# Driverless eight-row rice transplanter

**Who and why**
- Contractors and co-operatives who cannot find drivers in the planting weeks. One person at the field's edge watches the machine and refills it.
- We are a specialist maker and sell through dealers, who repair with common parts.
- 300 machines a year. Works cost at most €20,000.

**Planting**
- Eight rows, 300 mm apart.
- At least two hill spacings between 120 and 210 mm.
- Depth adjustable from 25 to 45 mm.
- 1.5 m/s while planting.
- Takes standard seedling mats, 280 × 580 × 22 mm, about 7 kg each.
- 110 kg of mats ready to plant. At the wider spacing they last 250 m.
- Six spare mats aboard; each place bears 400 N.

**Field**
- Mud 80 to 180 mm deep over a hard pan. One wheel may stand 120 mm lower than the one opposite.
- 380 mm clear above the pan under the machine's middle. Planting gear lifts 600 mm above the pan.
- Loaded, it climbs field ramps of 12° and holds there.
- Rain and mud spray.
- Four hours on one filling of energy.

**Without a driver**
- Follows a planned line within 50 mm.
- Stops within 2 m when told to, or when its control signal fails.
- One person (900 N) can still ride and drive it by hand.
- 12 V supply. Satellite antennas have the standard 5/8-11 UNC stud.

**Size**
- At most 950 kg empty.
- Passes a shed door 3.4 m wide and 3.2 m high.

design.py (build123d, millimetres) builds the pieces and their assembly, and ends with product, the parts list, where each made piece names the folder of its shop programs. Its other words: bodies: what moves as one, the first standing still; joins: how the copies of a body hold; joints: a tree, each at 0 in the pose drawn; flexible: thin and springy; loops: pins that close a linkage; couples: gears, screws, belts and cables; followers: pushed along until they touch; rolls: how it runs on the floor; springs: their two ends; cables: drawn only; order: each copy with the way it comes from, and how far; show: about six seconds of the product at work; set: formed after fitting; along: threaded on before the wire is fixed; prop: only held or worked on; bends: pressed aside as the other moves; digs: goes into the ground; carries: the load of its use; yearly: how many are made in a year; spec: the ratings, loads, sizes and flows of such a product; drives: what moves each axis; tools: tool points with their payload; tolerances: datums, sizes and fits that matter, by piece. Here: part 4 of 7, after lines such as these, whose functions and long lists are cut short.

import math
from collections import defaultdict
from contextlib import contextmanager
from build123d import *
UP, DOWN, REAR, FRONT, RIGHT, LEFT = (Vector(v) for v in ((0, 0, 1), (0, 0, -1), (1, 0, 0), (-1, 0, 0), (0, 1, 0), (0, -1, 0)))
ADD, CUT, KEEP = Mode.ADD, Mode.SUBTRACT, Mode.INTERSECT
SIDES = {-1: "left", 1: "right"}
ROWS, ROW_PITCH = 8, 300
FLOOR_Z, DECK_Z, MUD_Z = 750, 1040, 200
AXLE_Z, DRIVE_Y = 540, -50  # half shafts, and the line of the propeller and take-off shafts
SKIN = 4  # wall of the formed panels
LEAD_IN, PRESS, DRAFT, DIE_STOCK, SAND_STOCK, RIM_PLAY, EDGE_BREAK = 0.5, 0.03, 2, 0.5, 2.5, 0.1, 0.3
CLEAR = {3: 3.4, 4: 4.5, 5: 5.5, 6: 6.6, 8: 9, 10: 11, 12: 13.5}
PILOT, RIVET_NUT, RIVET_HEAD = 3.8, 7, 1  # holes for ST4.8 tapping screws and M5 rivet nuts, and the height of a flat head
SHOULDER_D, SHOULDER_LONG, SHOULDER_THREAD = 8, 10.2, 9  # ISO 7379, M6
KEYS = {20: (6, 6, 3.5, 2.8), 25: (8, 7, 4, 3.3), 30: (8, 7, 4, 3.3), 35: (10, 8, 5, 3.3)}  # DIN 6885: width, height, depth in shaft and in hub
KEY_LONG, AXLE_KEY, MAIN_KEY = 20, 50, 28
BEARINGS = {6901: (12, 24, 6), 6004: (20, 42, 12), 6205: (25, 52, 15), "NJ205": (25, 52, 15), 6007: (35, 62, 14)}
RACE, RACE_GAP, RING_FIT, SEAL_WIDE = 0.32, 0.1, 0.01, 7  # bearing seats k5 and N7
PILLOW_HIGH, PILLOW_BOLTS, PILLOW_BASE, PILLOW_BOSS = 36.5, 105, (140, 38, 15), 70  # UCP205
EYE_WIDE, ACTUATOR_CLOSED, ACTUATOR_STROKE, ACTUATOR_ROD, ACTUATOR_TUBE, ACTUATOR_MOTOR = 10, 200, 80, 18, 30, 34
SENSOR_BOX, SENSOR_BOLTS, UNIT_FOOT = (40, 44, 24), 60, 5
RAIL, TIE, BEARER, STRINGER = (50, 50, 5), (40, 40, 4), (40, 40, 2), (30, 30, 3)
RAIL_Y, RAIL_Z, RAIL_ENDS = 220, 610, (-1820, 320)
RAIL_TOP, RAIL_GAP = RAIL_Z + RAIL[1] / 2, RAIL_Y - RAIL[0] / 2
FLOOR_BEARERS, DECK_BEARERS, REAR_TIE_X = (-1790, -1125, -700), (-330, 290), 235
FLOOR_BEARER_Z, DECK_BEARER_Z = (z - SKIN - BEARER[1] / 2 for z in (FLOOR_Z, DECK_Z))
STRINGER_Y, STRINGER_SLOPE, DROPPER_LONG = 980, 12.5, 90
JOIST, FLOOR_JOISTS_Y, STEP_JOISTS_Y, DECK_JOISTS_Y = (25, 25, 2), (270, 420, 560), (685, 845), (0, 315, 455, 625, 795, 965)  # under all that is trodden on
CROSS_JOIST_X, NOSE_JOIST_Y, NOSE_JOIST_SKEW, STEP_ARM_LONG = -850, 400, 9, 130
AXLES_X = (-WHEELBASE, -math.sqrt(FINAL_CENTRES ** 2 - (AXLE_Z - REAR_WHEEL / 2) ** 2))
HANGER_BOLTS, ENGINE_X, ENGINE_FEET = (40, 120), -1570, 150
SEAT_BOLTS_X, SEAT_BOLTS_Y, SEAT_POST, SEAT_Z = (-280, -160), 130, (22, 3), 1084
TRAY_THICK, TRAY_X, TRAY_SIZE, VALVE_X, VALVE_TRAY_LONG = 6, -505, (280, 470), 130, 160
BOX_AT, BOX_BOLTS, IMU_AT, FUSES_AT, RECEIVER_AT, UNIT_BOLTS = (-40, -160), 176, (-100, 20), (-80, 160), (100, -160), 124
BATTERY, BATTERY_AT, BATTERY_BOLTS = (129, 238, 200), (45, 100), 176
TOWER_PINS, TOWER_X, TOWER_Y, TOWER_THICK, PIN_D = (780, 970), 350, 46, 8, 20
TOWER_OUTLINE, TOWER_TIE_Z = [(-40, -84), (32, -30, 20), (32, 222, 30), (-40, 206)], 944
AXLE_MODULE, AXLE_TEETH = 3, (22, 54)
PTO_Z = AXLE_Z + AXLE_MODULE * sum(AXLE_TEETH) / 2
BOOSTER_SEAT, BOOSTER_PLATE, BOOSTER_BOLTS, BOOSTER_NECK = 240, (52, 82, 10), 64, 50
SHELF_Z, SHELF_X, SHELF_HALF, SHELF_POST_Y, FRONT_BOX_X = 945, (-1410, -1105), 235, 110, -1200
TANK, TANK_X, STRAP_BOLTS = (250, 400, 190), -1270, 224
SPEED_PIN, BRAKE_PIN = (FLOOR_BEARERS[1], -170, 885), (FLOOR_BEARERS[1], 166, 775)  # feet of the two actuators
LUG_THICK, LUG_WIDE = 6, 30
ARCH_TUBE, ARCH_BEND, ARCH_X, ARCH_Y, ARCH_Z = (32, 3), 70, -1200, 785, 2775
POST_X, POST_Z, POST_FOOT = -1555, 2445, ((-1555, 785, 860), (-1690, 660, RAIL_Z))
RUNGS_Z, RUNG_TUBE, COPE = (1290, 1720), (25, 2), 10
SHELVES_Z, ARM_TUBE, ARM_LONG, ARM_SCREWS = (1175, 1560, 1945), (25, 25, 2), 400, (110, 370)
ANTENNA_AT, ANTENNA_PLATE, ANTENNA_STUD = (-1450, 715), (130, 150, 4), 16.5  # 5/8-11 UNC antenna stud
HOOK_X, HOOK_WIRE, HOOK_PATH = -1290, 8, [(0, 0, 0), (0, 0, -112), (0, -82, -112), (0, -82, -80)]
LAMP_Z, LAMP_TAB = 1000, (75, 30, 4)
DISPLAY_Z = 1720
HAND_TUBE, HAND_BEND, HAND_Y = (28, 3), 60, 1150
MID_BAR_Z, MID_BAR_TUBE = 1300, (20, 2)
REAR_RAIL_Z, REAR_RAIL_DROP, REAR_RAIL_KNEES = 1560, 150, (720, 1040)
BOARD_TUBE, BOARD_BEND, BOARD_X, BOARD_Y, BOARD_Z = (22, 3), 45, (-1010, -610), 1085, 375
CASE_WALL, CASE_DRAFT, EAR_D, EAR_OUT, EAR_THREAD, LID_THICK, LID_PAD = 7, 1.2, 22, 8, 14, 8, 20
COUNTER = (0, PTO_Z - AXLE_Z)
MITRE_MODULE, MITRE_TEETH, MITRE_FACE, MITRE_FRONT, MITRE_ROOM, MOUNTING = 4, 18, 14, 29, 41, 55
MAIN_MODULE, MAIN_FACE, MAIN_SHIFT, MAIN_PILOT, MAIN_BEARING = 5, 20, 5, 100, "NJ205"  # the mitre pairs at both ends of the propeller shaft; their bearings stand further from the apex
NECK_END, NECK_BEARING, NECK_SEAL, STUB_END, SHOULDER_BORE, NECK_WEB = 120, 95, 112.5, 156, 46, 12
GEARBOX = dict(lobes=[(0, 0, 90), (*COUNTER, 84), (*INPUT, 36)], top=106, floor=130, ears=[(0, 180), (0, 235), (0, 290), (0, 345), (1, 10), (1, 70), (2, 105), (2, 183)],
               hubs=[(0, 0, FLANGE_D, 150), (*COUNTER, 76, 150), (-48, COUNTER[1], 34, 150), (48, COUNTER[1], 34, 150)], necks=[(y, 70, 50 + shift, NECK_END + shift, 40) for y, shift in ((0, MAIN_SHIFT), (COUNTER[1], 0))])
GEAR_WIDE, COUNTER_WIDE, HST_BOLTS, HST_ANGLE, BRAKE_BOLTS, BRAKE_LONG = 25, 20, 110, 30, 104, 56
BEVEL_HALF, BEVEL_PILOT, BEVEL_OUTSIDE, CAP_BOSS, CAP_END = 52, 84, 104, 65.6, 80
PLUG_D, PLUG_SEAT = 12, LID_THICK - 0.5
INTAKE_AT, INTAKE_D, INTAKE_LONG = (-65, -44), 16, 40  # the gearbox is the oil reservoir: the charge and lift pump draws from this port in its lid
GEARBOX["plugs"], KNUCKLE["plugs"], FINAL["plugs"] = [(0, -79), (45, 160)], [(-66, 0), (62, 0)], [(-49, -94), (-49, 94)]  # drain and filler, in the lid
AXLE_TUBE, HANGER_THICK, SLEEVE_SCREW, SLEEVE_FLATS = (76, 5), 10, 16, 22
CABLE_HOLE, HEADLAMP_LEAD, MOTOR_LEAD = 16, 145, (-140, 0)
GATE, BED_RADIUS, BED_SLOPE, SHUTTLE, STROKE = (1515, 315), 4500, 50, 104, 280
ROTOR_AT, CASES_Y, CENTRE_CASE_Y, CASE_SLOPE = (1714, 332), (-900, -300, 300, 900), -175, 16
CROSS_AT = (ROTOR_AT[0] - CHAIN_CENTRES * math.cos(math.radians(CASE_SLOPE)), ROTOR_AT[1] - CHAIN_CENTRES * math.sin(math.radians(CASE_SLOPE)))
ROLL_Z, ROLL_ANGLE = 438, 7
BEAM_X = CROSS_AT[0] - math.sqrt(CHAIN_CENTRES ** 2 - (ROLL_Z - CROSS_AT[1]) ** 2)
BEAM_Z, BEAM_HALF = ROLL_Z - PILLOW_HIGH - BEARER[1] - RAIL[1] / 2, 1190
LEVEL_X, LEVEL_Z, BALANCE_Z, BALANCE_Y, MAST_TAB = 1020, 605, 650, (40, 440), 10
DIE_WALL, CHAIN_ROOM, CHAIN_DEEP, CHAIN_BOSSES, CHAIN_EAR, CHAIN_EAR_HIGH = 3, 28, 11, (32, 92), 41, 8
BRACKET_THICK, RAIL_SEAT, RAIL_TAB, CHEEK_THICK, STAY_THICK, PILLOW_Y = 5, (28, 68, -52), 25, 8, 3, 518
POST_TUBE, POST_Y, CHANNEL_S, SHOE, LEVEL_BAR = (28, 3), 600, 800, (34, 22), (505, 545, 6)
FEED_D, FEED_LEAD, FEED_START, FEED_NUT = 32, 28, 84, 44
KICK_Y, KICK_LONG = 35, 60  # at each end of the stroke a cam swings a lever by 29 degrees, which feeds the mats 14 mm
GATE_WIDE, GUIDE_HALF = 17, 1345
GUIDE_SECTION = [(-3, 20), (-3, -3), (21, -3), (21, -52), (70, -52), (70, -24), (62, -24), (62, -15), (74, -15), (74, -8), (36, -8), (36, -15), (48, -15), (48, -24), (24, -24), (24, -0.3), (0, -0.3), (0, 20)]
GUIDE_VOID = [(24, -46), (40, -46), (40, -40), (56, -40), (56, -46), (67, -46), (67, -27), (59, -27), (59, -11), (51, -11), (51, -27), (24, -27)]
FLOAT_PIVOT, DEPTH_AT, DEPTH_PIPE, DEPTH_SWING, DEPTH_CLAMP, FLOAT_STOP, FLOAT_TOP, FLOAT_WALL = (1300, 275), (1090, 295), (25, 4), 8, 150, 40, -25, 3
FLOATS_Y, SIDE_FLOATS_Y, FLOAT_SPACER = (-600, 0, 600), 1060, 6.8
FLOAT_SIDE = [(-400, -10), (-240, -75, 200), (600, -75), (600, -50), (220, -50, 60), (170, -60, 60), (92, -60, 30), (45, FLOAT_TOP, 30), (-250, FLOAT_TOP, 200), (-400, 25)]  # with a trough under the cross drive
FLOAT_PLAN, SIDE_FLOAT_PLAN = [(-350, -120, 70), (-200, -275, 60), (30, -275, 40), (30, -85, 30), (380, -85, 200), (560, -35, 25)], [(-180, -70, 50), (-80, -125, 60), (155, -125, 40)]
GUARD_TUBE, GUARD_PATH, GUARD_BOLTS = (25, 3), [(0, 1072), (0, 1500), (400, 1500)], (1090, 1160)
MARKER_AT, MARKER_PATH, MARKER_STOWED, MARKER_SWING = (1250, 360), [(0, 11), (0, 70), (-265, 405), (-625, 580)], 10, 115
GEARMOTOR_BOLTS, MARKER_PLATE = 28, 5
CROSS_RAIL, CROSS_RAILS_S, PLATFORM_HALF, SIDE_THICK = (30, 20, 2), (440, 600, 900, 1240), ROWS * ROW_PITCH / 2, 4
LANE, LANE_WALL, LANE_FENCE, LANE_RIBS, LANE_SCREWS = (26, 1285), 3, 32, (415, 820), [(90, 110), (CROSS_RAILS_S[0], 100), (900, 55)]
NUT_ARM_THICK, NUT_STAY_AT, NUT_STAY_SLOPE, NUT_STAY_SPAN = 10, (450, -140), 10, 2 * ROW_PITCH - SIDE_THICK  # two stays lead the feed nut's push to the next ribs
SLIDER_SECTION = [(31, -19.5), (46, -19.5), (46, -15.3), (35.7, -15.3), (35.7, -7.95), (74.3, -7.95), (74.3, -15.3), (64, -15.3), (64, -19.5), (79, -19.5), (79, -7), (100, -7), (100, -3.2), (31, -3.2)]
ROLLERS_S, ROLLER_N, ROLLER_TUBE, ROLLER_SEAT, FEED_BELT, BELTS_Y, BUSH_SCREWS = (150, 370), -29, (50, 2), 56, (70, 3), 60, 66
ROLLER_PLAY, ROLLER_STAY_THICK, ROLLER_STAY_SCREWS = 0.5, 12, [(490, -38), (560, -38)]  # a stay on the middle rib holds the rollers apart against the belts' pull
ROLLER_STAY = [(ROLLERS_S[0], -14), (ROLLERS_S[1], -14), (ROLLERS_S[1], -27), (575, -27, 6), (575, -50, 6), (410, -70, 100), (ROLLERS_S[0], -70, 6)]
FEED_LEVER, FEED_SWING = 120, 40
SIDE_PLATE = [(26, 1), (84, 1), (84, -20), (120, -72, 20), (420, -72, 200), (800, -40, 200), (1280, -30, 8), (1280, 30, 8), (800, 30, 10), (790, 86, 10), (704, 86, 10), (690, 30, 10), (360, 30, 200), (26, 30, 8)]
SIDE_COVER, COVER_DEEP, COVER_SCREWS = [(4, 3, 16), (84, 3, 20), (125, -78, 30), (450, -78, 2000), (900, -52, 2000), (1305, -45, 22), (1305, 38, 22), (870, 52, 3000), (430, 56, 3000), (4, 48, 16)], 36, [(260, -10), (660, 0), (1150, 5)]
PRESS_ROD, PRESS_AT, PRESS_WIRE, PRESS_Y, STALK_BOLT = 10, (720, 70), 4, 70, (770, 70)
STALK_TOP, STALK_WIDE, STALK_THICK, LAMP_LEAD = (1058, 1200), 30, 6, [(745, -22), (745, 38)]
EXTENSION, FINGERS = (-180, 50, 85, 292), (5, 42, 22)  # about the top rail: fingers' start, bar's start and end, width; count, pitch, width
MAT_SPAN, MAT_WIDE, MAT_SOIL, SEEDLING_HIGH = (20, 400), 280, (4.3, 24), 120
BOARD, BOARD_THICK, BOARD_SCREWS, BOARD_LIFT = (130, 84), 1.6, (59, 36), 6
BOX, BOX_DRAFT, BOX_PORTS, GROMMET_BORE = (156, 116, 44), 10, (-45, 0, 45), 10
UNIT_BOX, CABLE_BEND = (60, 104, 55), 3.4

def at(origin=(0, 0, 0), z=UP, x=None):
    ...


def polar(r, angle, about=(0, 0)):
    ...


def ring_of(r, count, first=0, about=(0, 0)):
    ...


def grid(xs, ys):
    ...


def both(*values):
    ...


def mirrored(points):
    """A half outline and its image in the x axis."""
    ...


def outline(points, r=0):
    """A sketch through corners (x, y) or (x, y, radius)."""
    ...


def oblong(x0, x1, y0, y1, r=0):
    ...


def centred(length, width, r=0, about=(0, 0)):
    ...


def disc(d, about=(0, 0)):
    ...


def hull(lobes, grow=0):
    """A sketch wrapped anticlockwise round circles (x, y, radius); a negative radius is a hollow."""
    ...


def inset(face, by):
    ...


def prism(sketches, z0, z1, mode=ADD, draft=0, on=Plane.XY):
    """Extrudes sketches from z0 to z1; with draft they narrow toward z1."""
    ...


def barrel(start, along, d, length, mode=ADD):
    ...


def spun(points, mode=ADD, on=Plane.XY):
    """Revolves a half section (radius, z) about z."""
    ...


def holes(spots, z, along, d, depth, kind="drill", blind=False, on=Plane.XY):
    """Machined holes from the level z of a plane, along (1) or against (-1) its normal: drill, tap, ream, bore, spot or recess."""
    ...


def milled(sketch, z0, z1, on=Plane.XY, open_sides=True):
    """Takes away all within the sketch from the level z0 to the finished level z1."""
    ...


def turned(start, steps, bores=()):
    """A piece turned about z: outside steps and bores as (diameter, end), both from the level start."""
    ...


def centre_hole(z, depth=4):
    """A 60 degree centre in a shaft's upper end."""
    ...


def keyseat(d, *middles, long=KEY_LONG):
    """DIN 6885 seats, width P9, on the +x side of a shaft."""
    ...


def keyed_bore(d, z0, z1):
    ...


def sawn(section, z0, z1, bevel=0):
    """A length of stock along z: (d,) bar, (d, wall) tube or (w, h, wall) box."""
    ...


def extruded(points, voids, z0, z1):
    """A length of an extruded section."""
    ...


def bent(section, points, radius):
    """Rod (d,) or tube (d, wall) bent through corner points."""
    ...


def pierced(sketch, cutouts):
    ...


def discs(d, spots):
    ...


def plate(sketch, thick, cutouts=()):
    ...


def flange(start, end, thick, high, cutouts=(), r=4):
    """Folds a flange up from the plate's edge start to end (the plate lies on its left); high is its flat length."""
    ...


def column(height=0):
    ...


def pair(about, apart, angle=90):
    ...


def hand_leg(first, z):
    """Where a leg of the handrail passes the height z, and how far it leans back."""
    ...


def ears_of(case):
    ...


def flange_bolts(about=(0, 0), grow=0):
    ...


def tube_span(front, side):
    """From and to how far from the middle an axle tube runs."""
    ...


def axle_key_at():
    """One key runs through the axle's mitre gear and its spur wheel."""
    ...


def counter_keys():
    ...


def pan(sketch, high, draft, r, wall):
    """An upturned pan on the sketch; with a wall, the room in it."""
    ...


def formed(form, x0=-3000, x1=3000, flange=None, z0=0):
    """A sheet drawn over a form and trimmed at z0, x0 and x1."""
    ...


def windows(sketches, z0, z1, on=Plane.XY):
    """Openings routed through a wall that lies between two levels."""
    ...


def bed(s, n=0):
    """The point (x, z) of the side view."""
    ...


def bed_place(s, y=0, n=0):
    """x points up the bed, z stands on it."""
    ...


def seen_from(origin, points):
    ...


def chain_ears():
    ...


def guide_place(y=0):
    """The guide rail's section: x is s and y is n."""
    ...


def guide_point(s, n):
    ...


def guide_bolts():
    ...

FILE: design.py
def make_case_bracket():
    edge = seen_from(CROSS_AT, [guide_point(s, RAIL_SEAT[2] - 2.5 * BRACKET_THICK) for s in RAIL_SEAT[:2]])
    foot, beam, pipe, clamp = seen_from(CROSS_AT, [guide_point(RAIL_SEAT[1], RAIL_SEAT[2] - 30), (BEAM_X, BEAM_Z), DEPTH_AT, (DEPTH_AT[0] + DEPTH_CLAMP, DEPTH_AT[1])])
    throat = seen_from(CROSS_AT, [guide_point(RAIL_SEAT[0], RAIL_SEAT[2] - 22)])[0]
    sketch = outline([throat, *edge, (*foot, 10), (beam[0] + 90, foot[1], 30), (beam[0] + 40, beam[1] + 38, 10), (beam[0] - 40, beam[1] + 38, 10), (pipe[0] - 24, pipe[1] + 12, 10), (pipe[0] - 24, pipe[1] - 24, 15),
                      (-80, pipe[1] - 24, 30), (-38, -46, 8), (-8, -46, 5), (0, 0)]) - disc(2 * (CHAIN_ROOM + DIE_WALL + 1)) - Rot(0, 0, CASE_SLOPE) * oblong(0, 99, -32, 32)
    with BuildPart() as bracket:
        plate(sketch.face(), BRACKET_THICK, [centred(RAIL[0] + 0.4, RAIL[1] + 0.4, 5, beam), disc(DEPTH_PIPE[0] + 0.4, pipe), *discs(CLEAR[6], [polar(CHAIN_EAR, CASE_SLOPE + a) for a in both(140)])])
        flange(*edge, BRACKET_THICK, RAIL_TAB, [disc(CLEAR[8], (math.dist(*edge) / 2, RAIL_TAB - 10))])
        holes([clamp], BRACKET_THICK, -1, CLEAR[8], BRACKET_THICK)
    return bracket.part


def centre_case():
    return at((CROSS_AT[0], CENTRE_CASE_Y, CROSS_AT[1]), LEFT, (BEAM_X - CROSS_AT[0], 0, ROLL_Z - CROSS_AT[1]))


def make_case_stay():
    ear = spot(centre_case(), *chain_ears()[-1]) - Vector(BEAM_X, 0, BEAM_Z)
    with BuildPart() as stay:
        plate(hull([(RAIL[0] / 2, 0, 14), (ear.X, ear.Z, 6.5)]).split(Plane.YZ.offset(RAIL[0] / 2)), STAY_THICK, [disc(CLEAR[6], (ear.X, ear.Z))])
    return stay.part


def make_cheek():
    foot, ears = BEAM_Z + RAIL[1] / 2 - ROLL_Z, flange_bolts()[2:]
    with BuildPart() as cheek:
        plate(outline([(-25, foot), (25, foot), (52, -45, 8), (48, -26, 8), (30, -29, 8), (0, -44, 30), (-30, -29, 8), (-48, -26, 8), (-52, -45, 8)]), CHEEK_THICK, discs(CLEAR[10], ears))
    return cheek.part


def make_pillow_seat():
    with BuildPart() as seat:
        sawn(BEARER, -PILLOW_BASE[0] / 2, PILLOW_BASE[0] / 2)
        holes(pair((0, 0), PILLOW_BOLTS), BEARER[0] / 2, -1, CLEAR[10], BEARER[0], on=Plane.YZ)
    return seat.part


def shoe_level():
    return -6 - SHOE[1]


def make_platform_post():
    x = LEVEL_X - LEVEL_BAR[2] / 2
    path = [(BEAM_X - RAIL[0] / 2, BEAM_Z), (x, BEAM_Z), (x, 585), bed(CHANNEL_S, -160), bed(CHANNEL_S, shoe_level())]
    with BuildPart() as post:
        bent(POST_TUBE, [(*p, 0) for p in seen_from((BEAM_X, BEAM_Z), path)], HAND_BEND)
    return post.part


def make_post_shoe():
    with BuildPart() as shoe:
        turned(-20, [(POST_TUBE[0] - 2 * POST_TUBE[1] - 0.3, 0), (SHOE[0] - 0.4, SHOE[1] - 0.05)])
    return shoe.part


def make_level_bar():
    low, high, thick = LEVEL_BAR
    half, pins = POST_Y - POST_TUBE[0] / 2, [(BALANCE_Y[1], BALANCE_Z), (-ACTUATOR_CLOSED - ACTUATOR_STROKE / 2, LEVEL_Z), (-BALANCE_Y[1], BALANCE_Z)]
    ears = [p for y, z in pins for p in ((y + 18, high, 5), (y + 11, z + 11, 9), (y - 11, z + 11, 9), (y - 18, high, 5))]
    with BuildPart() as bar:
        plate(outline(seen_from((0, low), [(-half, low), (half, low), (half, high), *ears, (-half, high)])), thick)
        holes(seen_from((0, low), pins), thick, -1, 6, thick, "tap")
    return bar.part


def make_balance_spring():
    long = BALANCE_Y[1] - BALANCE_Y[0]
    with BuildPart() as spring:
        spun([(0, 6), (1.4, 6), (1.4, 24), (13, 32), (13, long - 32), (1.4, long - 24), (1.4, long - 6), (0, long - 6)])
        spun([(0, 30), (10, 35), (10, long - 35), (0, long - 30)], CUT)
        prism([pierced(disc(SHOULDER_D + 6, (0, z)), [disc(SHOULDER_D + 0.1, (0, z))]) for z in (0, long)], -1.5, 1.5, on=Plane.YZ)
    return spring.part


def make_input_shaft():
    with BuildPart() as shaft:
        turned(-FEED_START - 32, [(25, CAP_END + 1), (20, CHAIN_BOSSES[1] - CENTRE_CASE_Y)])
        centre_hole(CHAIN_BOSSES[1] - CENTRE_CASE_Y)
        keyseat(25, counter_keys()[0], -FEED_START - 17)
        keyseat(20, -CENTRE_CASE_Y)
    return shaft.part


def make_feed_screw():
    r, ends = FEED_D / 2, [ROW_PITCH + s * (STROKE / 2 + KICK_Y) for s in SIDES]
    slant = math.degrees(math.atan(FEED_LEAD / 2 / FEED_D))
    with BuildPart() as screw:
        spun([(0, FEED_START), (20, FEED_START), (20, FEED_START + 36), (r, FEED_START + 36), (r, PILLOW_Y - 17), (12.5, PILLOW_Y - 17), (12.5, PILLOW_Y + 20), (0, PILLOW_Y + 20)])
        for s in SIDES:
            prism([Pos(0, ROW_PITCH + (k + 0.5) * FEED_LEAD) * Rot(0, 0, s * slant) * centred(2 * FEED_D, 4) for k in range(-STROKE // FEED_LEAD // 2, STROKE // FEED_LEAD // 2)], -FEED_D, FEED_D, CUT, on=Plane.YZ)
        prism(disc(FEED_D - 8), *ends)
        for z in ends:
            prism(hull([(0, 0, r + 2), (0, KICK_LONG - 6, 6)]), z - 4, z + 4)
        keyed_bore(25.04, FEED_START, FEED_START + 32.1)
    return screw.part


def nut_bolts():
    return seen_from((BEAM_X, ROLL_Z), [bed(s, -130) for s in (312, 360)])


def make_feed_nut():
    with BuildPart() as nut:
        prism(disc(FEED_D + 16), -FEED_NUT / 2, FEED_NUT / 2)
        prism(pierced(hull([(0, 0, 20), *[(*p, 11) for p in nut_bolts()]]), discs(8, nut_bolts())), -10, 0)
        prism(disc(FEED_D + 0.1), -FEED_NUT, FEED_NUT, CUT)
    return nut.part


def rows_y():
    return [(k - (ROWS - 1) / 2) * ROW_PITCH for k in range(ROWS)]

def guide_rail(side):
    with BuildPart() as rail:
        extruded(GUIDE_SECTION, [GUIDE_VOID], *sorted((0, side * GUIDE_HALF)))
        for y in rows_y():
            if side * y > 0:
                milled(oblong(y - GATE_WIDE / 2, y + GATE_WIDE / 2, -10, 19, 4), 20, -4, Plane.ZX, open_sides=False)
        holes([(y, s) for s, y in guide_bolts() if side * y > 0], RAIL_SEAT[2], 1, 8, 12, "tap", on=Plane.ZX)
    return rail.part


def make_guide_rail_left():
    return guide_rail(-1)


def make_guide_rail_right():
    return guide_rail(1)


# Floats

def float_skin(plan, wall=0):
    shorter = plan[1][0] - FLOAT_PLAN[1][0]
    with BuildPart() as body:
        prism(inset(outline(mirrored(plan)), wall), -100, 50)
        prism(inset(outline([(x + shorter * (x < 0), *rest) for x, *rest in FLOAT_SIDE]), wall), -300, 300, KEEP, on=Plane.XZ)
        fillet([edge for edge in body.edges() if abs((edge % 0.5).Z) < 0.9], 7 - wall)
    return body.part


def float_screws():
    return [(-FLOAT_STOP - 5, 17), (5, 17), (-FLOAT_STOP / 2, 42)]


def float_body(plan):
    with BuildPart() as body:
        add(float_skin(plan))
        add(float_skin(plan, FLOAT_WALL), mode=CUT)
        holes(float_screws(), FLOAT_TOP, -1, RIVET_NUT, FLOAT_WALL)
    return body.part


def make_float():
    return float_body(FLOAT_PLAN)


def make_side_float():
    return float_body(SIDE_FLOAT_PLAN)


def make_float_lug():
    front, thick = -FLOAT_STOP - 18, 3
    pivot = (-front, -FLOAT_TOP - RIVET_HEAD - 2.5 * thick)
    slot = hull([(*polar(FLOAT_STOP, 180 - a, pivot), SHOULDER_D / 2 + 0.25) for a in (-3, DEPTH_SWING)])
    with BuildPart() as lug:
        plate(outline([(front, 2.5 * thick), (18, 2.5 * thick), (18, 52, 15), (front, 52, 15)]), thick, discs(CLEAR[5], float_screws()))
        flange((front, 2.5 * thick), (18, 2.5 * thick), thick, 36, [disc(SHOULDER_D + 0.2, pivot), slot])
    return lug.part


def make_float_spacer():
    with BuildPart() as spacer:
        turned(0, [(14, FLOAT_SPACER)], [(SHOULDER_D + 0.1, FLOAT_SPACER)])
    return spacer.part


def make_depth_pipe():
    with BuildPart() as pipe:
        sawn(DEPTH_PIPE, -SIDE_FLOATS_Y - 20, SIDE_FLOATS_Y + 20)
    return pipe.part


def make_float_arm():
    x, y = seen_from(DEPTH_AT, [FLOAT_PIVOT])[0]
    with BuildPart() as arm:
        plate(hull([(0, 0, 19), (x - FLOAT_STOP, y, 11), (x, y, 11)]), LUG_THICK, [disc(DEPTH_PIPE[0] + 0.4)])
        holes([(x, y), (x - FLOAT_STOP, y)], LUG_THICK, -1, 6, LUG_THICK, "tap")
    return arm.part


def make_depth_lever():
    ends = [polar(DEPTH_CLAMP, a) for a in (0, DEPTH_SWING)]
    with BuildPart() as lever:
        plate(outline([(-19, -19, 18), (DEPTH_CLAMP + 16, -14, 8), (DEPTH_CLAMP + 16, 38, 8), (DEPTH_CLAMP - 18, 38, 8), (DEPTH_CLAMP - 24, 12, 10), (50, 12, 20), (10, 20, 20), (-19, 19, 17)]), BRACKET_THICK,
              [disc(DEPTH_PIPE[0] + 0.4), hull([(*p, CLEAR[8] / 2) for p in ends])])
    return lever.part


# Guards and line markers

def make_guard():
    with BuildPart() as guard:
        bent(GUARD_TUBE, [(*p, 0) for p in GUARD_PATH], HAND_BEND)
        holes(grid([0], GUARD_BOLTS), GUARD_TUBE[0] / 2, -1, CLEAR[8], GUARD_TUBE[0])
    return guard.part


def make_tube_plug():
    r, bore = GUARD_TUBE[0] / 2, GUARD_TUBE[0] / 2 - GUARD_TUBE[1]
    with BuildPart() as plug:
        spun([(0, 5), (r, 5, 3), (r, 0), (bore - 1, 0), *[p for z in (-3, -7, -11) for p in ((bore - 1, z), (bore + 0.25, z), (bore - 1, z - 2))], (bore - 3, -13), (bore - 3, 2), (0, 2)])
    return plug.part


def make_marker_plate():
    with BuildPart() as bracket:
        plate(hull([(0, 0, 42), (-110, BEAM_Z - MARKER_AT[1], 20)]), MARKER_PLATE, [disc(16), *discs(CLEAR[6], ring_of(GEARMOTOR_BOLTS, 3, 270))])
    return bracket.part


def make_marker_motor():
    with BuildPart() as motor:
        prism(disc(80), 0, -44, draft=5)
        barrel((0, 25, -27), RIGHT, 52, 115)
        holes(ring_of(GEARMOTOR_BOLTS, 3, 270), 0, -1, 6, 12)
        holes([(0, 0)], 0, -1, 12.05, 30)
    return motor.part


def make_marker_spindle():
    with BuildPart() as shaft:
        prism(disc(11.96), -29.9, 46)
        holes([(0, 38)], 6, -1, 4, 12, on=Plane.YZ)
    return shaft.part


def make_marker_hub():
    with BuildPart() as hub:
        turned(12, [(2 * MARKER_PATH[0][1], 46)], [(12, 46)])
        holes([(0, 38)], 11, -1, 4, 22, on=Plane.YZ)
    return hub.part


def make_marker_arm():
    with BuildPart() as rod:
        bent((12,), [(0, r, -x) for x, r in MARKER_PATH], 30)
    return rod.part


def make_marker_shoe():
    with BuildPart() as shoe:
        plate(outline([(*polar(r, 30 * k), 4) for k, r in enumerate([62, 40] * 6)]), 3, [disc(12.4), *discs(18, ring_of(28, 6))])
    return shoe.part


# Seedling platform

def lane_seat(s, n=0):
    return bed_place(sum(LANE) / 2).inverse() * bed_place(s, 0, n)


def along_lane(sections, start, end, mode=ADD):
    """Lofts sections (y, n) up the bed's curve."""
    stations = [lane_seat(start + (end - start) * k / 4) for k in range(5)]
    add([Solid.make_loft([seat * (Plane.YZ * outline(points)).outer_wire() for seat in stations]) for points in sections], mode=mode)


def lane_room():
    """All that lies under the middle of a lane's wall."""
    with BuildPart() as room:
        barrel((0, -ROW_PITCH, -BED_RADIUS), RIGHT, 2 * BED_RADIUS - LANE_WALL, 2 * ROW_PITCH)
    return room.part


def lane_screws():
    return [(s, y) for s, half in [*LANE_SCREWS, (CROSS_RAILS_S[-1], FINGERS[1])] for y in both(half)]


def make_lane():
    edge, x = ROW_PITCH / 2 - 0.3, lambda s: lane_seat(s, -LANE_WALL / 2).position.X
    half = [(edge, -LANE_WALL), (edge, -1), (edge - 0.7, LANE_FENCE), (edge - 2.5, LANE_FENCE), (edge - 3.3, 0)]
    low, high = [spot(lane_seat(s, -1)) for s in LANE]
    with BuildPart() as lane:
        along_lane([[(s * y, n) for s in SIDES for y, n in half[::s]]], LANE[0] - 10, LANE[1] + 10)
        along_lane([[(y - 1.6, -1), (y + 1.6, -1), (y + 0.8, 4), (y - 0.8, 4)] for y in range(-120, 121, 40)], *LANE_RIBS)
        prism(outline([(low.X, low.Z), (low.X, -60), (high.X, -60), (high.X, high.Z), (high.X - 40, 60), (low.X + 40, 60)]), -ROW_PITCH, ROW_PITCH, KEEP, on=Plane.XZ)
        prism([*[oblong(x(ROLLERS_S[0] - 22), x(ROLLERS_S[1] + 22), y - FEED_BELT[0] / 2 - 0.4, y + FEED_BELT[0] / 2 + 0.4, 2) for y in both(BELTS_Y)],
               *[centred(40, 20, 2, (x(ROLLERS_S[1]), y)) for y in both(ROW_PITCH / 2 - KICK_Y)], *[disc(5.8, (x(s), y)) for s, y in lane_screws()]], -60, 10, CUT)
    return lane.part


def make_extension():
    (start, knee, end, wide), (count, pitch, finger) = EXTENSION, FINGERS
    with BuildPart() as comb:
        prism([oblong(start, knee + 2, y - finger / 2, y + finger / 2, 2) for y in [(k - (count - 1) / 2) * pitch for k in range(count)]], 0, LANE_WALL, draft=5)
        prism(oblong(knee, end, -wide / 2, wide / 2, 12), 0, 18, draft=5)
        prism(inset(oblong(knee, end, -wide / 2, wide / 2, 12), LANE_WALL), 0, 18 - LANE_WALL, CUT, 5)
        prism(discs(CLEAR[5], grid([0], both(pitch))), 0, LANE_WALL, CUT)
    return comb.part


def rail_screws(s):
    return [lane + y for lane in rows_y() for level, y in lane_screws() if level == s]


def cross_rail(s):
    with BuildPart() as rail:
        sawn(CROSS_RAIL, -PLATFORM_HALF, PLATFORM_HALF)
        if rail_screws(s):
            holes(grid(rail_screws(s), [0]), CROSS_RAIL[1] / 2, -1, PILOT, CROSS_RAIL[2], on=Plane.ZX)
    return rail.part


def make_cross_rail():
    return cross_rail(CROSS_RAILS_S[0])


def make_lane_rail():
    return cross_rail(CROSS_RAILS_S[2])


def make_top_rail():
    return cross_rail(CROSS_RAILS_S[3])


def make_shoe_channel():
    r, deep = SHOE[0] / 2, CROSS_RAIL[1] / 2
    with BuildPart() as channel:
        extruded([(-r - 3, -deep), (-r, -deep), (-r, deep - 3), (r, deep - 3), (r, -deep), (r + 3, -deep), (r + 3, deep), (-r - 3, deep)], [], -PLATFORM_HALF, PLATFORM_HALF)
    return channel.part


def make_slider():
    s = LANE_SCREWS[0][0]
    with BuildPart() as slider:
        extruded(SLIDER_SECTION, [], -PLATFORM_HALF, PLATFORM_HALF)
        holes(grid([0], rail_screws(s)), -LANE_WALL, -1, PILOT, 5, on=Plane(guide_place().inverse() * bed_place(s)))
    return slider.part


def on_bed(points, origin=GATE):
    return seen_from(origin, [(*bed(*p[:2]), *p[2:]) for p in points])


def under_rails(levels, origin=GATE):
    """An edge that lies against the undersides of rails."""
    return seen_from(origin, [(p.X, p.Z) for s in levels for p in (spot(bed_place(s), x, 0, -LANE_WALL - 0.05 - CROSS_RAIL[1]) for x in both(25))])


def make_platform_rib():
    with BuildPart() as rib:
        plate(outline(under_rails(sorted([*CROSS_RAILS_S, CHANNEL_S])) + on_bed([(CROSS_RAILS_S[-1] + 25, -42), (CHANNEL_S, -68, 200), (CROSS_RAILS_S[0] - 25, -48)])), SIDE_THICK, discs(CLEAR[5], on_bed(ROLLER_STAY_SCREWS)))
    return rib.part


def make_nut_arm():
    screw = (BEAM_X, ROLL_Z)
    with BuildPart() as arm:
        plate(outline(under_rails(sorted([*CROSS_RAILS_S, CHANNEL_S]), screw) + on_bed([(CROSS_RAILS_S[-1] + 25, -42), (CHANNEL_S, -68, 200), (600, -68, 100), (480, -160, 30), (430, -160, 30), (360, -143, 30), (297, -143, 10), (297, -95, 10), (415, -50, 20)], screw)),
              NUT_ARM_THICK, discs(CLEAR[8], nut_bolts()))
    return arm.part


def make_nut_arm_stay():
    with BuildPart() as stay:
        sawn(CROSS_RAIL, 0, NUT_STAY_SPAN / math.cos(math.radians(NUT_STAY_SLOPE)), NUT_STAY_SLOPE)
    return stay.part


def make_side_plate():
    with BuildPart() as side:
        plate(outline(on_bed(SIDE_PLATE)), SIDE_THICK, discs(CLEAR[6], on_bed([PRESS_AT, STALK_BOLT])) + discs(CABLE_HOLE / 2, on_bed(LAMP_LEAD)))
        windows(discs(ROLLER_SEAT, on_bed([(s, ROLLER_N) for s in ROLLERS_S])), SIDE_THICK, 0)
        holes(on_bed(COVER_SCREWS), SIDE_THICK, -1, 4, SIDE_THICK, "tap")
        holes([p for s in ROLLERS_S for p in pair(on_bed([(s, ROLLER_N)])[0], BUSH_SCREWS)], SIDE_THICK, -1, PILOT, SIDE_THICK)
    return side.part


def side_cover_form(hand, wall=SKIN):
    return pan(outline([(x, hand * y, r) for x, y, r in on_bed(SIDE_COVER)]), COVER_DEEP, 5, 10, wall)


def side_cover(hand):
    with BuildPart() as cover:
        formed(lambda wall: side_cover_form(hand, wall), z0=RIM_PLAY)
        holes([(x, hand * y) for x, y in on_bed(COVER_SCREWS)], COVER_DEEP, -1, CLEAR[4], SKIN)
    return cover.part


def make_side_cover_left():
    return side_cover(1)


def make_side_cover_right():
    return side_cover(-1)


def make_feed_roller():
    with BuildPart() as roller:
        sawn(ROLLER_TUBE, -PLATFORM_HALF - 12, PLATFORM_HALF + 12)
    return roller.part


def make_roller_bush():
    with BuildPart() as bush:
        turned(0, [(ROLLER_SEAT - 0.1, SIDE_THICK), (BUSH_SCREWS + 11, 2 * SIDE_THICK), (ROLLER_SEAT, 16)], [(ROLLER_TUBE[0] + ROLLER_PLAY, 12.5), (ROLLER_TUBE[0] - 10, 16)])
        holes(pair((0, 0), BUSH_SCREWS), 2 * SIDE_THICK, -1, 5, SIDE_THICK)
    return bush.part


def make_roller_stay():
    saddles = discs(ROLLER_TUBE[0] + ROLLER_PLAY, on_bed([(s, ROLLER_N) for s in ROLLERS_S]))
    with BuildPart() as stay:
        plate((outline(on_bed(ROLLER_STAY)) - saddles).face(), ROLLER_STAY_THICK)
        holes(on_bed(ROLLER_STAY_SCREWS), 0, 1, PILOT, ROLLER_STAY_THICK)
    return stay.part


def roller_gap():
    return math.dist(*[bed(s, ROLLER_N) for s in ROLLERS_S])


def make_feed_belt():
    (wide, thick), path = FEED_BELT, [(x, 0, ROLLER_TUBE[0] / 2) for x in (0, roller_gap())]
    with BuildPart() as belt:
        prism(pierced(hull(path, thick), [hull(path)]), -wide / 2, wide / 2)
        prism([centred(4, 5, 0, p) for p in grid(range(10, int(roller_gap()), 22), both(ROLLER_TUBE[0] / 2 + 1.5 * thick))], -wide / 2, wide / 2)
    return belt.part


def make_freewheel_hub():
    r = ROLLER_TUBE[0] / 2
    with BuildPart() as hub:
        spun([(r - PRESS / 2, -8), (r + 4, -8), (r + 4, -3.1), (r + 2, -3.1), (r + 2, 3.1), (r + 4, 3.1), (r + 4, 8), (r - PRESS / 2, 8)])
    return hub.part


def make_feed_lever():
    r = ROLLER_TUBE[0] / 2
    with BuildPart() as lever:
        prism(pierced(hull([(0, 0, r + 5), (FEED_LEVER - 6, 0, 6)]), [disc(2 * r + 4.1)]), -3, 3)
    return lever.part


def make_press_rod():
    with BuildPart() as rod:
        sawn((PRESS_ROD,), -PLATFORM_HALF, PLATFORM_HALF)
        for s in SIDES:
            holes([(0, 0)], s * PLATFORM_HALF, -s, 6, 14, "tap", blind=True)
    return rod.part


def make_press_wire():
    s, n = PRESS_AT
    path = [spot(lane_seat(s, n - (PRESS_ROD + PRESS_WIRE) / 2), x) for x in (15, -60)] + [spot(lane_seat(level, MAT_SOIL[1] + PRESS_WIRE / 2 + 0.3)) for level in (420, 70)]
    with BuildPart() as wire:
        bent((PRESS_WIRE,), [p + RIGHT * (side * PRESS_Y) for side in SIDES for p in path[::-side]], 5 * PRESS_WIRE)
    return wire.part


def lamp_stalk(hand):
    (a, b), half, top = on_bed([PRESS_AT, STALK_BOLT], STALK_TOP), STALK_WIDE / 2, -2.5 * STALK_THICK
    points = [(half, top), (-half, top), (b[0] - 14, b[1] - 4, 8), (a[0] + 1, a[1] - 16, 8), (a[0] + 16, a[1] - 2, 8), (b[0] + 18, b[1] + 30, 40)]
    with BuildPart() as stalk:
        plate(outline([(hand * p[0], *p[1:]) for p in points]), STALK_THICK, discs(CLEAR[6], [(hand * x, y) for x, y in (a, b)]))
        flange((half, top), (-half, top), STALK_THICK, 42, [disc(CLEAR[8], (half, 29))])
    return stalk.part


def make_lamp_stalk_left():
    return lamp_stalk(-1)


def make_lamp_stalk_right():
    return lamp_stalk(1)


def make_seedling_mat():
    with BuildPart() as mat:
        along_lane([grid([-MAT_WIDE / 2], MAT_SOIL) + grid([MAT_WIDE / 2], MAT_SOIL[::-1])], *MAT_SPAN)
        tufts = [(s + 7 * (k % 3), y, SEEDLING_HIGH - 9 * ((3 * k + s) % 5)) for s in range(92, MAT_SPAN[1] - 25, 40) for k, y in enumerate(both(17, 50, 90, 124))]
        add([lane_seat(s, MAT_SOIL[1] - 8) * Pos(0, y) * Rot(0, 20, 0) * Solid.extrude_taper(centred(32, 30), (0, 0, high), 5) for s, y, high in tufts])
    return mat.part


# Controls

def board_screws():
    return grid(*[both(v) for v in BOARD_SCREWS])


def make_controller_board():
    with BuildPart() as board:
        prism(pierced(centred(*BOARD), discs(3.2, board_screws())), 0, BOARD_THICK)
    return board.part


def make_board_spacer():
    with BuildPart() as spacer:
        prism(pierced(disc(6), [disc(3.2)]), 0, BOARD_LIFT)
    return spacer.part


def cover_form(wall):
    return pan(centred(*BOX[:2], 16), BOX[2], BOX_DRAFT, 8, wall)


def cover_side():
    return Location((0, BOX[1] / 2, 0), (BOX_DRAFT, 0, 0)) * at((0, 0, BOX[2] / 2), RIGHT, REAR)


def make_controller_cover():
    with BuildPart() as cover:
        formed(cover_form, flange=centred(BOX_BOLTS + 18, BOX[1] + 18, 14))
        holes(pair((0, 0), BOX_BOLTS, 0), SKIN, -1, CLEAR[5], SKIN)
        holes(grid(BOX_PORTS, [0]), 0, -1, CABLE_HOLE, SKIN, on=Plane(cover_side()))
    return cover.part


def make_grommet():
    r, bore = CABLE_HOLE / 2, GROMMET_BORE / 2
    with BuildPart() as grommet:
        spun([(bore, -SKIN - 2), (r, -SKIN - 2), (r + 0.8, -SKIN), (r, -SKIN), (r, 0), (r + 2, 0), (r + 2, 2), (bore, 2)])
    return grommet.part


def make_unit_box():
    long, wide, high = UNIT_BOX
    with BuildPart() as box:
        prism(pierced(centred(long, UNIT_BOLTS + 16, 6), discs(CLEAR[5], pair((0, 0), UNIT_BOLTS))), 0, UNIT_FOOT)
        prism(centred(long, wide, 6), UNIT_FOOT, high)
    return box.part


# Fitting. Each copy is put in its turn, on its body, with what joins it.

places, bodies, joins, order = defaultdict(list), defaultdict(list, frame=[]), [], []
joints, couples, loops, stops, followers, springs, bends, drives, cables = [], [], [], [], [], [], [], [], []
benches, carriers, named = [order], ["frame"], {}


def copies(piece, shape):
    return [place * shape for place in places[piece]]


def place_of(copy):
    piece, _, number = copy.rpartition("-")
    return places[piece][int(number) - 1]


def spot(place, x=0, y=0, z=0):
    return (place * Pos(x, y, z)).position


def heading(place, x=0, y=0, z=1):
    return spot(place, x, y, z) - place.position


def side_view(x, y, z):
    """A place whose x and y are those of the side view; its z points to the left."""
    return at((x, y, z), LEFT, REAR)


def lifted(place, z, flip=False):
    return place * Pos(0, 0, z) * Rot(180 * flip, 0, 0)


def step(names, way, place=None):
    """way: a vector, a list of moves, a travel along the copy's own z, or a word for what is made in place."""
    entry = {"put": names}
    if isinstance(way, str):
        entry["in_place"] = way
    elif isinstance(way, list):
        entry["path"] = [list(move) for move in way]
    elif way is not None:
        way = way if isinstance(way, Vector) else heading(place) * way
        entry |= {"from": list(way.normalized()), "travel": round(way.length)}
    benches[-1].append(entry)


def copy_at(piece, place, body=None, **joined):
    places[piece].append(place)
    name = f"{piece}-{len(places[piece])}"
    bodies[body or carriers[-1]].append(name)
    for how, others in joined.items():
        joins.extend([name, other, how] for other in ([others] if isinstance(others, str) else others))
    return name


def put(piece, place, way=None, body=None, **joined):
    name = copy_at(piece, place, body, **joined)
    step([name], way, place)
    return name


def put_unit(way, *parts):
    """The parts (piece, place, body) of one bought unit, in one step."""
    names = [copy_at(*part) for part in parts]
    step(names, way, parts[0][1])
    return names


def join(how, first, *others):
    joins.extend([first, other, how] for other in others)


@contextmanager
def group(name, way=None):
    """What is put within is built aside, and then fitted as one."""
    benches.append([])
    yield
    steps = benches.pop()
    benches[-1].append({"group": name, "steps": steps})
    step([f"@{name}"], way)


def goes_first():
    """The group just fitted goes into its case before all else."""
    benches[-1][1:1] = [benches[-1].pop(-2), benches[-1].pop()]


@contextmanager
def on_body(name):
    carriers.append(name)
    yield
    carriers.pop()


def screws(piece, place, spots, z=0, flip=False, body=None, travel=None):
    """A set of fasteners seated at the level z of a place."""
    return [put(piece, lifted(place * Pos(x, y), z, flip), travel or int(piece.replace("x", " ").split()[-1]) + 2, body) for x, y in spots]


def rivet_nuts(panel, place, spots, z=0, piece="Rivet nut"):
    for nut in screws(piece, place, spots, z, travel=18):
        join("stake", nut, panel)


def bearing(size, place, z, way, turning, housing=None, shaft=None, body=None):
    outer, inner = put_unit(way, (f"Outer ring {size}", lifted(place, z), body), (f"Inner ring {size}", lifted(place, z), turning))
    for ring, seat in ((outer, housing), (inner, shaft)):
        if seat:
            join("press", ring, seat)
    return outer, inner


def key_in(shaft, d, z, body=None, way=6, long=KEY_LONG):
    wide, _, deep, _ = KEYS[d]
    return put(f"Key {wide}" + f"x{long}" * (long != KEY_LONG), place_of(shaft) * at((d / 2 - deep, 0, z), REAR, UP), way, body, press=shaft)


def joint(name, on, origin, axis, span=None, kind="hinge", **more):
    joints.append({"name": name, "type": kind, "on": on, "moves": name, "at": list(origin), "axis": list(axis), **({"range": span} if span else {}), **more})


def spindle(name, on, place, span=None, **more):
    joint(name, on, place.position, heading(place), span, **more)


def axis_of(name):
    return Vector(next(j["axis"] for j in joints if j["name"] == name))


def loop(first, second, origin, axis, **more):
    loops.append({"between": [first, second], "at": list(origin), "axis": list(axis), **more})


def drive(name, by, rated, peak, speed, **more):
    drives.append({"joint": name, "by": list(by), "rated": rated, "peak": peak, "speed": speed, **more})


def contact(gear, mate):
    """The way from a gear's axis to where it meshes, and the way its teeth run there."""
    axis = heading(gear)
    toward = heading(mate) if abs(axis.dot(heading(mate))) < 0.5 else mate.position - gear.position
    toward = (toward - axis * toward.dot(axis)).normalized()
    return math.degrees(math.atan2(toward.dot(heading(gear, 0, 1, 0)), toward.dot(heading(gear, 1, 0, 0)))), axis.cross(toward)


def meshed(gear, teeth, mate, mate_teeth):
    """The gear's place, turned so that its teeth fall into the mate's gaps."""
    (angle, run), (mate_angle, mate_run) = contact(gear, mate), contact(mate, gear)
    return gear * Rot(0, 0, (angle - (round(run.dot(mate_run)) * mate_angle * mate_teeth + 180) / teeth) % (360 / teeth))


def geared(follows, gear, teeth, leads, mate, mate_teeth):
    a, b = place_of(gear), place_of(mate)
    sense = round(contact(a, b)[1].dot(contact(b, a)[1]) * heading(a).dot(axis_of(follows)) * heading(b).dot(axis_of(leads)))
    couples.append({"follows": follows, "drive": leads, "ratio": sense * mate_teeth / teeth, "between": [gear, mate]})


def fit_actuator(name, on, moves, foot, tip, normal, way, motor_side=1, clear=21, piece="Actuator"):
    """An actuator on two shoulder screws, which seat at foot and tip and stand along normal."""
    along, raised = (tip - foot).normalized(), normal * (SHOULDER_LONG / 2)
    out = (tip - foot).length - ACTUATOR_CLOSED
    parts = put_unit(way, (piece, at(foot + raised, normal * motor_side, along), f"{name} actuator"), (f"{piece} rod", at(tip + raised, normal, along), f"{name} rod"))
    for seat, body in ((foot, on), (tip, moves)):
        put("Shoulder screw", at(seat, normal), clear, body)
    joint(f"{name} actuator", on, foot + raised, normal, [-10, 10])
    joint(f"{name} rod", f"{name} actuator", tip + raised, along, [-out, ACTUATOR_STROKE - out], "slide")
    loop(f"{name} rod", moves, tip + raised, normal)
    return parts


def fit_joists(bearers):
    half, above = BEARER[0] / 2, UP * 80
    low, high = (z - SKIN - JOIST[1] / 2 for z in (FLOOR_Z, DECK_Z))
    joists = {y: put("Floor joist", at((FLOOR_BEARERS[1] + half, y, low), REAR, RIGHT), above, weld=bearers[1:3]) for y in both(*FLOOR_JOISTS_Y, *STEP_JOISTS_Y)}
    put("Cross joist", at((CROSS_JOIST_X, JOIST[0] / 2 - FLOOR_JOISTS_Y[0], low), RIGHT, UP), above, weld=[joists[y] for y in both(FLOOR_JOISTS_Y[0])])
    for s in SIDES:
        put("Nose joist", at((FLOOR_BEARERS[0] + half, s * NOSE_JOIST_Y, low), (*polar(1, s * NOSE_JOIST_SKEW), 0), DOWN * s), above, weld=bearers[:2])
    for y in both(*STEP_JOISTS_Y):
        put("Step arm", at((FLOOR_BEARERS[1] - half, y, low), FRONT, RIGHT), above, weld=bearers[1])
    for y in both(*DECK_JOISTS_Y):
        put("Deck joist", at((DECK_BEARERS[0] + half, y, high), REAR, RIGHT), above, weld=bearers[3:])


def fit_chassis():
    half, above = BEARER[0] / 2, UP * 80
    rails = [put("Main rail", at((0, -RAIL_Y, RAIL_Z), REAR, RIGHT))]
    ties = [put("Rail tie", at((x, 0, RAIL_Z), RIGHT, UP), above, weld=rails[0]) for x in (FLOOR_BEARERS[0], FLOOR_BEARERS[2], REAR_TIE_X)]
    rails.append(put("Main rail", at((0, RAIL_Y, RAIL_Z), REAR, RIGHT), above, weld=ties))
    for s, rail in zip(SIDES, rails):
        for x, off in grid(AXLES_X, both(*HANGER_BOLTS)):
            put("Weld nut", at((x + off, s * RAIL_GAP, RAIL_Z), LEFT * s, REAR), above, weld=rail)
    named["tray"] = put("Equipment tray", Pos(TRAY_X, 0, RAIL_TOP), above, weld=rails[1])
    put("Controller tray", Pos(TRAY_X, 0, RAIL_TOP), above, weld=rails[0])
    put("Battery fence", Pos(TRAY_X, 0, RAIL_TOP) * Pos(*BATTERY_AT, TRAY_THICK), above, weld=named["tray"])
    named["valve tray"] = put("Valve tray", Pos(VALVE_X, 0, RAIL_TOP), above, weld=rails[1])
    bearers = []
    for x in FLOOR_BEARERS:
        posts = [put("Floor post", Pos(x, s * RAIL_Y, RAIL_TOP), above, weld=rail) for s, rail in zip(SIDES, rails)]
        bearers.append(put("Bearer" if bearers else "Nose bearer", at((x, 0, FLOOR_BEARER_Z), RIGHT, UP), above, weld=posts))
    for x in DECK_BEARERS:
        posts = [put("Deck post", Pos(x, s * RAIL_Y, RAIL_TOP), above, weld=rail) for s, rail in zip(SIDES, rails)]
        bearers.append(put("Bearer", at((x, 0, DECK_BEARER_Z), RIGHT, UP), above, weld=posts))
    fit_joists(bearers)
    tower = [put(piece, at((DECK_BEARERS[1], 0, z), RIGHT, UP), REAR * 80, weld=posts) for piece, z in (("Bearing tie", PTO_Z + PILLOW_HIGH + half), ("Rail tie", TOWER_TIE_Z))]
    for y in (-TOWER_Y, TOWER_Y + TOWER_THICK):
        put("Tower plate", side_view(TOWER_X, y, TOWER_PINS[0]), REAR * 80, weld=tower)
    put("Booster bracket", column(BOOSTER_SEAT - BOOSTER_PLATE[2]), REAR * 80, weld=bearers[1])
    for y in (SPEED_PIN[1], BRAKE_PIN[1]):
        put("Actuator post", side_view(FLOOR_BEARERS[1], y, FLOOR_Z - SKIN), above, weld=bearers[1])
    posts = [put("Shelf post", Pos(FLOOR_BEARERS[1], s * SHELF_POST_Y, FLOOR_Z - SKIN), above, weld=bearers[1]) for s in SIDES]
    named["shelf"] = put("Tank shelf", Pos(TANK_X, 0, SHELF_Z), above, weld=posts)
    arch, handrails = put("Arch", Pos(ARCH_X, 0, ARCH_Z), above, weld=bearers[1]), []
    for (s, side), rail in zip(SIDES.items(), rails):
        out, across = RIGHT * (80 * s), RIGHT * s
        seat_rail = put("Seat rail", at((0, s * SEAT_BOLTS_Y, DECK_BEARER_Z), REAR, RIGHT), above, weld=bearers[3:])
        for x in SEAT_BOLTS_X:
            put("Seat post", Pos(x, s * SEAT_BOLTS_Y, DECK_Z - SKIN), above, weld=seat_rail)
        dropper = put("Dropper", Pos(DECK_BEARERS[1], s * STRINGER_Y, DECK_BEARER_Z - half - DROPPER_LONG), out, weld=bearers[4])
        level = put("Step stringer", at((FLOOR_BEARERS[1] + half, s * STRINGER_Y, FLOOR_BEARER_Z), REAR, RIGHT), out, weld=bearers[1:3])
        rise = polar(1, STRINGER_SLOPE)
        sloped = put("Deck stringer", at((FLOOR_BEARERS[2] + half, s * STRINGER_Y, FLOOR_BEARER_Z), (rise[0], 0, rise[1]), RIGHT), out, weld=[bearers[2], dropper])
        handrails.append(put(f"Handrail {side}", Pos(0, s * HAND_Y, DECK_Z), out, weld=sloped))
        put("Handrail bar", at((0, s * HAND_Y, MID_BAR_Z), REAR, RIGHT), [DOWN * 120 + FRONT * 20, out], weld=handrails[-1])
        hoop = put(f"Boarding hoop {side}", Pos(BOARD_X[0], s * BOARD_Y, BOARD_Z), out, weld=[level, sloped])
        put("Tread", Pos(sum(BOARD_X) / 2, s * BOARD_Y, BOARD_Z + BOARD_TUBE[0] / 2), out, weld=hoop)
        rungs = [put("Rack rung", at((POST_X, s * ARCH_Y, z), REAR, RIGHT), FRONT * 80, weld=arch) for z in RUNGS_Z]
        post = put(f"Rack post {side}", Pos(POST_X, s * ARCH_Y, POST_Z), FRONT * 300, weld=[arch, rail, *rungs])
        for z in SHELVES_Z:
            for x, upright in ((POST_X, post), (ARCH_X, arch)):
                put("Tray arm", at((x, s * ARCH_Y, z - ARM_TUBE[1] / 2), across, FRONT * s), out, weld=upright)
        named[f"antenna plate {side}"] = put("Antenna plate", at((ANTENNA_AT[0], s * ANTENNA_AT[1], POST_Z + ARCH_TUBE[0] / 2), UP, REAR * s), above, weld=post)
        named[f"lamp tab {side}"] = put("Lamp tab", at((POST_X - ARCH_TUBE[0] / 2, s * ARCH_Y, LAMP_Z), UP, FRONT), FRONT * 80, weld=post)
    named["hook"] = put("Wheel hook", Pos(HOOK_X, ARCH_Y, RUNGS_Z[0] - RUNG_TUBE[0] / 2), LEFT * 80, weld=rungs[0])
    named["display tab"] = put("Lamp tab", Pos(ARCH_X + ARCH_TUBE[0] / 2, ARCH_Y, DISPLAY_Z), REAR * 80, weld=arch)
    put("Rear rail", Pos(hand_leg(3, REAR_RAIL_Z)[0], 0, REAR_RAIL_Z), REAR * 80, weld=handrails)


def fit_gear(piece, place, shaft, d, key_at, body, way=200, long=KEY_LONG):
    key_in(shaft, d, key_at, body, long=long)
    return put(piece, place, way, body, press=shaft)


def fit_neck(name, case, place, opening, piece="Stub shaft", back=42):
    """A mitre gear on a stub shaft, in a case's neck; the gear goes in by the case's opening."""
    mitre, shift, size, key = ("Main mitre gear", MAIN_SHIFT, MAIN_BEARING, MAIN_KEY) if name == "propeller" else ("Mitre gear", 0, 6205, KEY_LONG)
    gear, place = put(mitre, place, [heading(place) * -back, opening * 200], name), lifted(place, shift)
    with group(f"spindle of {gear}", heading(place) * 120):
        shaft = put(piece, place, None, name, press=gear)
        bearing(size, place, MOUNTING, -50, name, case, shaft)
        bearing(6205, place, NECK_BEARING, 70, name, case, shaft)
        key_in(shaft, 25, (MITRE_FRONT + MOUNTING - shift) / 2, name, long=key)
    put("Circlip", lifted(place, NECK_BEARING + BEARINGS[6205][2]), 50)
    put("Seal 25x52", lifted(place, NECK_SEAL + SEAL_WIDE, True), -50, press=case)
    if name != "propeller":
        key_in(shaft, 25 if piece == "Stub shaft" else 20, STUB_END - 15, name)
    if name not in named:
        spindle(name, carriers[-1], lifted(place, NECK_BEARING))
        named[name] = shaft
    return gear


def fit_axle_tube(front, s, cap, ring):
    """Welds a tube between a bearing cap and a flange."""
    x, start = AXLES_X[not front], tube_span(front, s)[0]
    tube = put(f"{'Front' if front else 'Rear'} tube {SIDES[s]}", at((x, s * start, AXLE_Z), RIGHT * s))
    put("Axle hanger", at((x, s * (RAIL_Y + RAIL[0] / 2), AXLE_Z), RIGHT * s, FRONT * s), 300, weld=tube)
    put("Axle flange", ring, -30, weld=tube)
    return put("Bearing cap" if front else "Rear axle cap", cap, -40, weld=tube)


def seal_cap(cap):
    put("Seal 25x40", lifted(place_of(cap), CAP_END - 1, True), 40, press=cap)


def fit_cap(cap, turning):
    seal_cap(cap)
    return bearing(6205, place_of(cap), MOUNTING, -30, turning, cap)[1]


def fit_plugs(place, case, filler="Oil plug"):
    for piece, hole in zip(("Oil plug", filler), case["plugs"]):
        screws(piece, place, [hole], case["top"] + PLUG_SEAT, travel=10)


def hang_axle(x):
    for s in SIDES:
        screws("Bolt M12x75", at((x, s * (RAIL_GAP + RAIL[0] + HANGER_THICK), RAIL_Z), RIGHT * s, REAR), grid(both(*HANGER_BOLTS), [0]))


def lock_sleeve(place, body, *aside, across=25):
    put("Set screw", place * at((-10 - across / 2, 0, SLEEVE_SCREW), FRONT), [heading(place, -12, 0, 0), *aside], body)

def fit_gearbox(box):
    top, seat = GEARBOX["top"], -GEARBOX["hubs"][0][3]
    counter = meshed(box * Pos(*COUNTER), AXLE_TEETH[0], box, AXLE_TEETH[1])
    case = named["gearbox"] = put("Gearbox case", box)
    cage = put("Differential", box, LEFT * 300, "front axle")
    mitres = [fit_neck(name, case, meshed(at(shaft.position, REAR), MITRE_TEETH, shaft, MITRE_TEETH), LEFT, piece, 5.5) for name, shaft, piece in (("propeller", box, "Propeller stub"), ("take-off", counter, "Stub shaft"))]
    key_in(cage, 35, axle_key_at(), "front axle", long=AXLE_KEY)
    axle_mitre = put("Axle mitre gear", box, 200, "front axle", press=cage)
    with on_body("countershaft"), group("countershaft", LEFT * 330):
        shaft = named["countershaft"] = put("Countershaft", counter)
        for z in counter_keys():
            key_in(shaft, 25, z)
        gears = [put("Mitre gear", counter, 200, press=shaft)]
    wheel = put("Axle wheel", lifted(box, MOUNTING), 200, "front axle", press=cage)
    put("Axle spacer", lifted(box, MOUNTING + GEAR_WIDE), 60, "front axle")
    gears += [put(piece, lifted(counter, z), 200, "countershaft", press=shaft) for piece, z in (("Counter pinion", MOUNTING), ("Counter wheel", MOUNTING + GEAR_WIDE + 3))]
    outer = bearing(6205, counter, top, 30, "countershaft", None, shaft)[0]
    lid = put("Gearbox lid", lifted(box, top), 40, press=outer)
    screws("Bolt M8x20", box, ears_of(GEARBOX), top + LID_THICK)
    fit_plugs(box, GEARBOX, "Breather plug")
    named["intake"] = put("Suction nipple", box * Pos(*INTAKE_AT, top + PLUG_SEAT), 10)
    bearing(6007, box, top + LID_PAD - BEARINGS[6007][2], 30, "front axle", lid, cage)
    bearing(6007, box, seat, -30, "front axle", case, cage)
    bearing(6205, counter, seat, -60, "countershaft", case, shaft)
    spindle("front axle", "frame", box)
    spindle("countershaft", "frame", counter)
    named.update({"counter wheel": gears[2], "propeller mitre": mitres[0], "axle mitre": axle_mitre})
    geared("front axle", axle_mitre, MITRE_TEETH, "propeller", mitres[0], MITRE_TEETH)
    geared("countershaft", gears[1], AXLE_TEETH[0], "front axle", wheel, AXLE_TEETH[1])
    geared("take-off", mitres[1], MITRE_TEETH, "countershaft", gears[0], MITRE_TEETH)
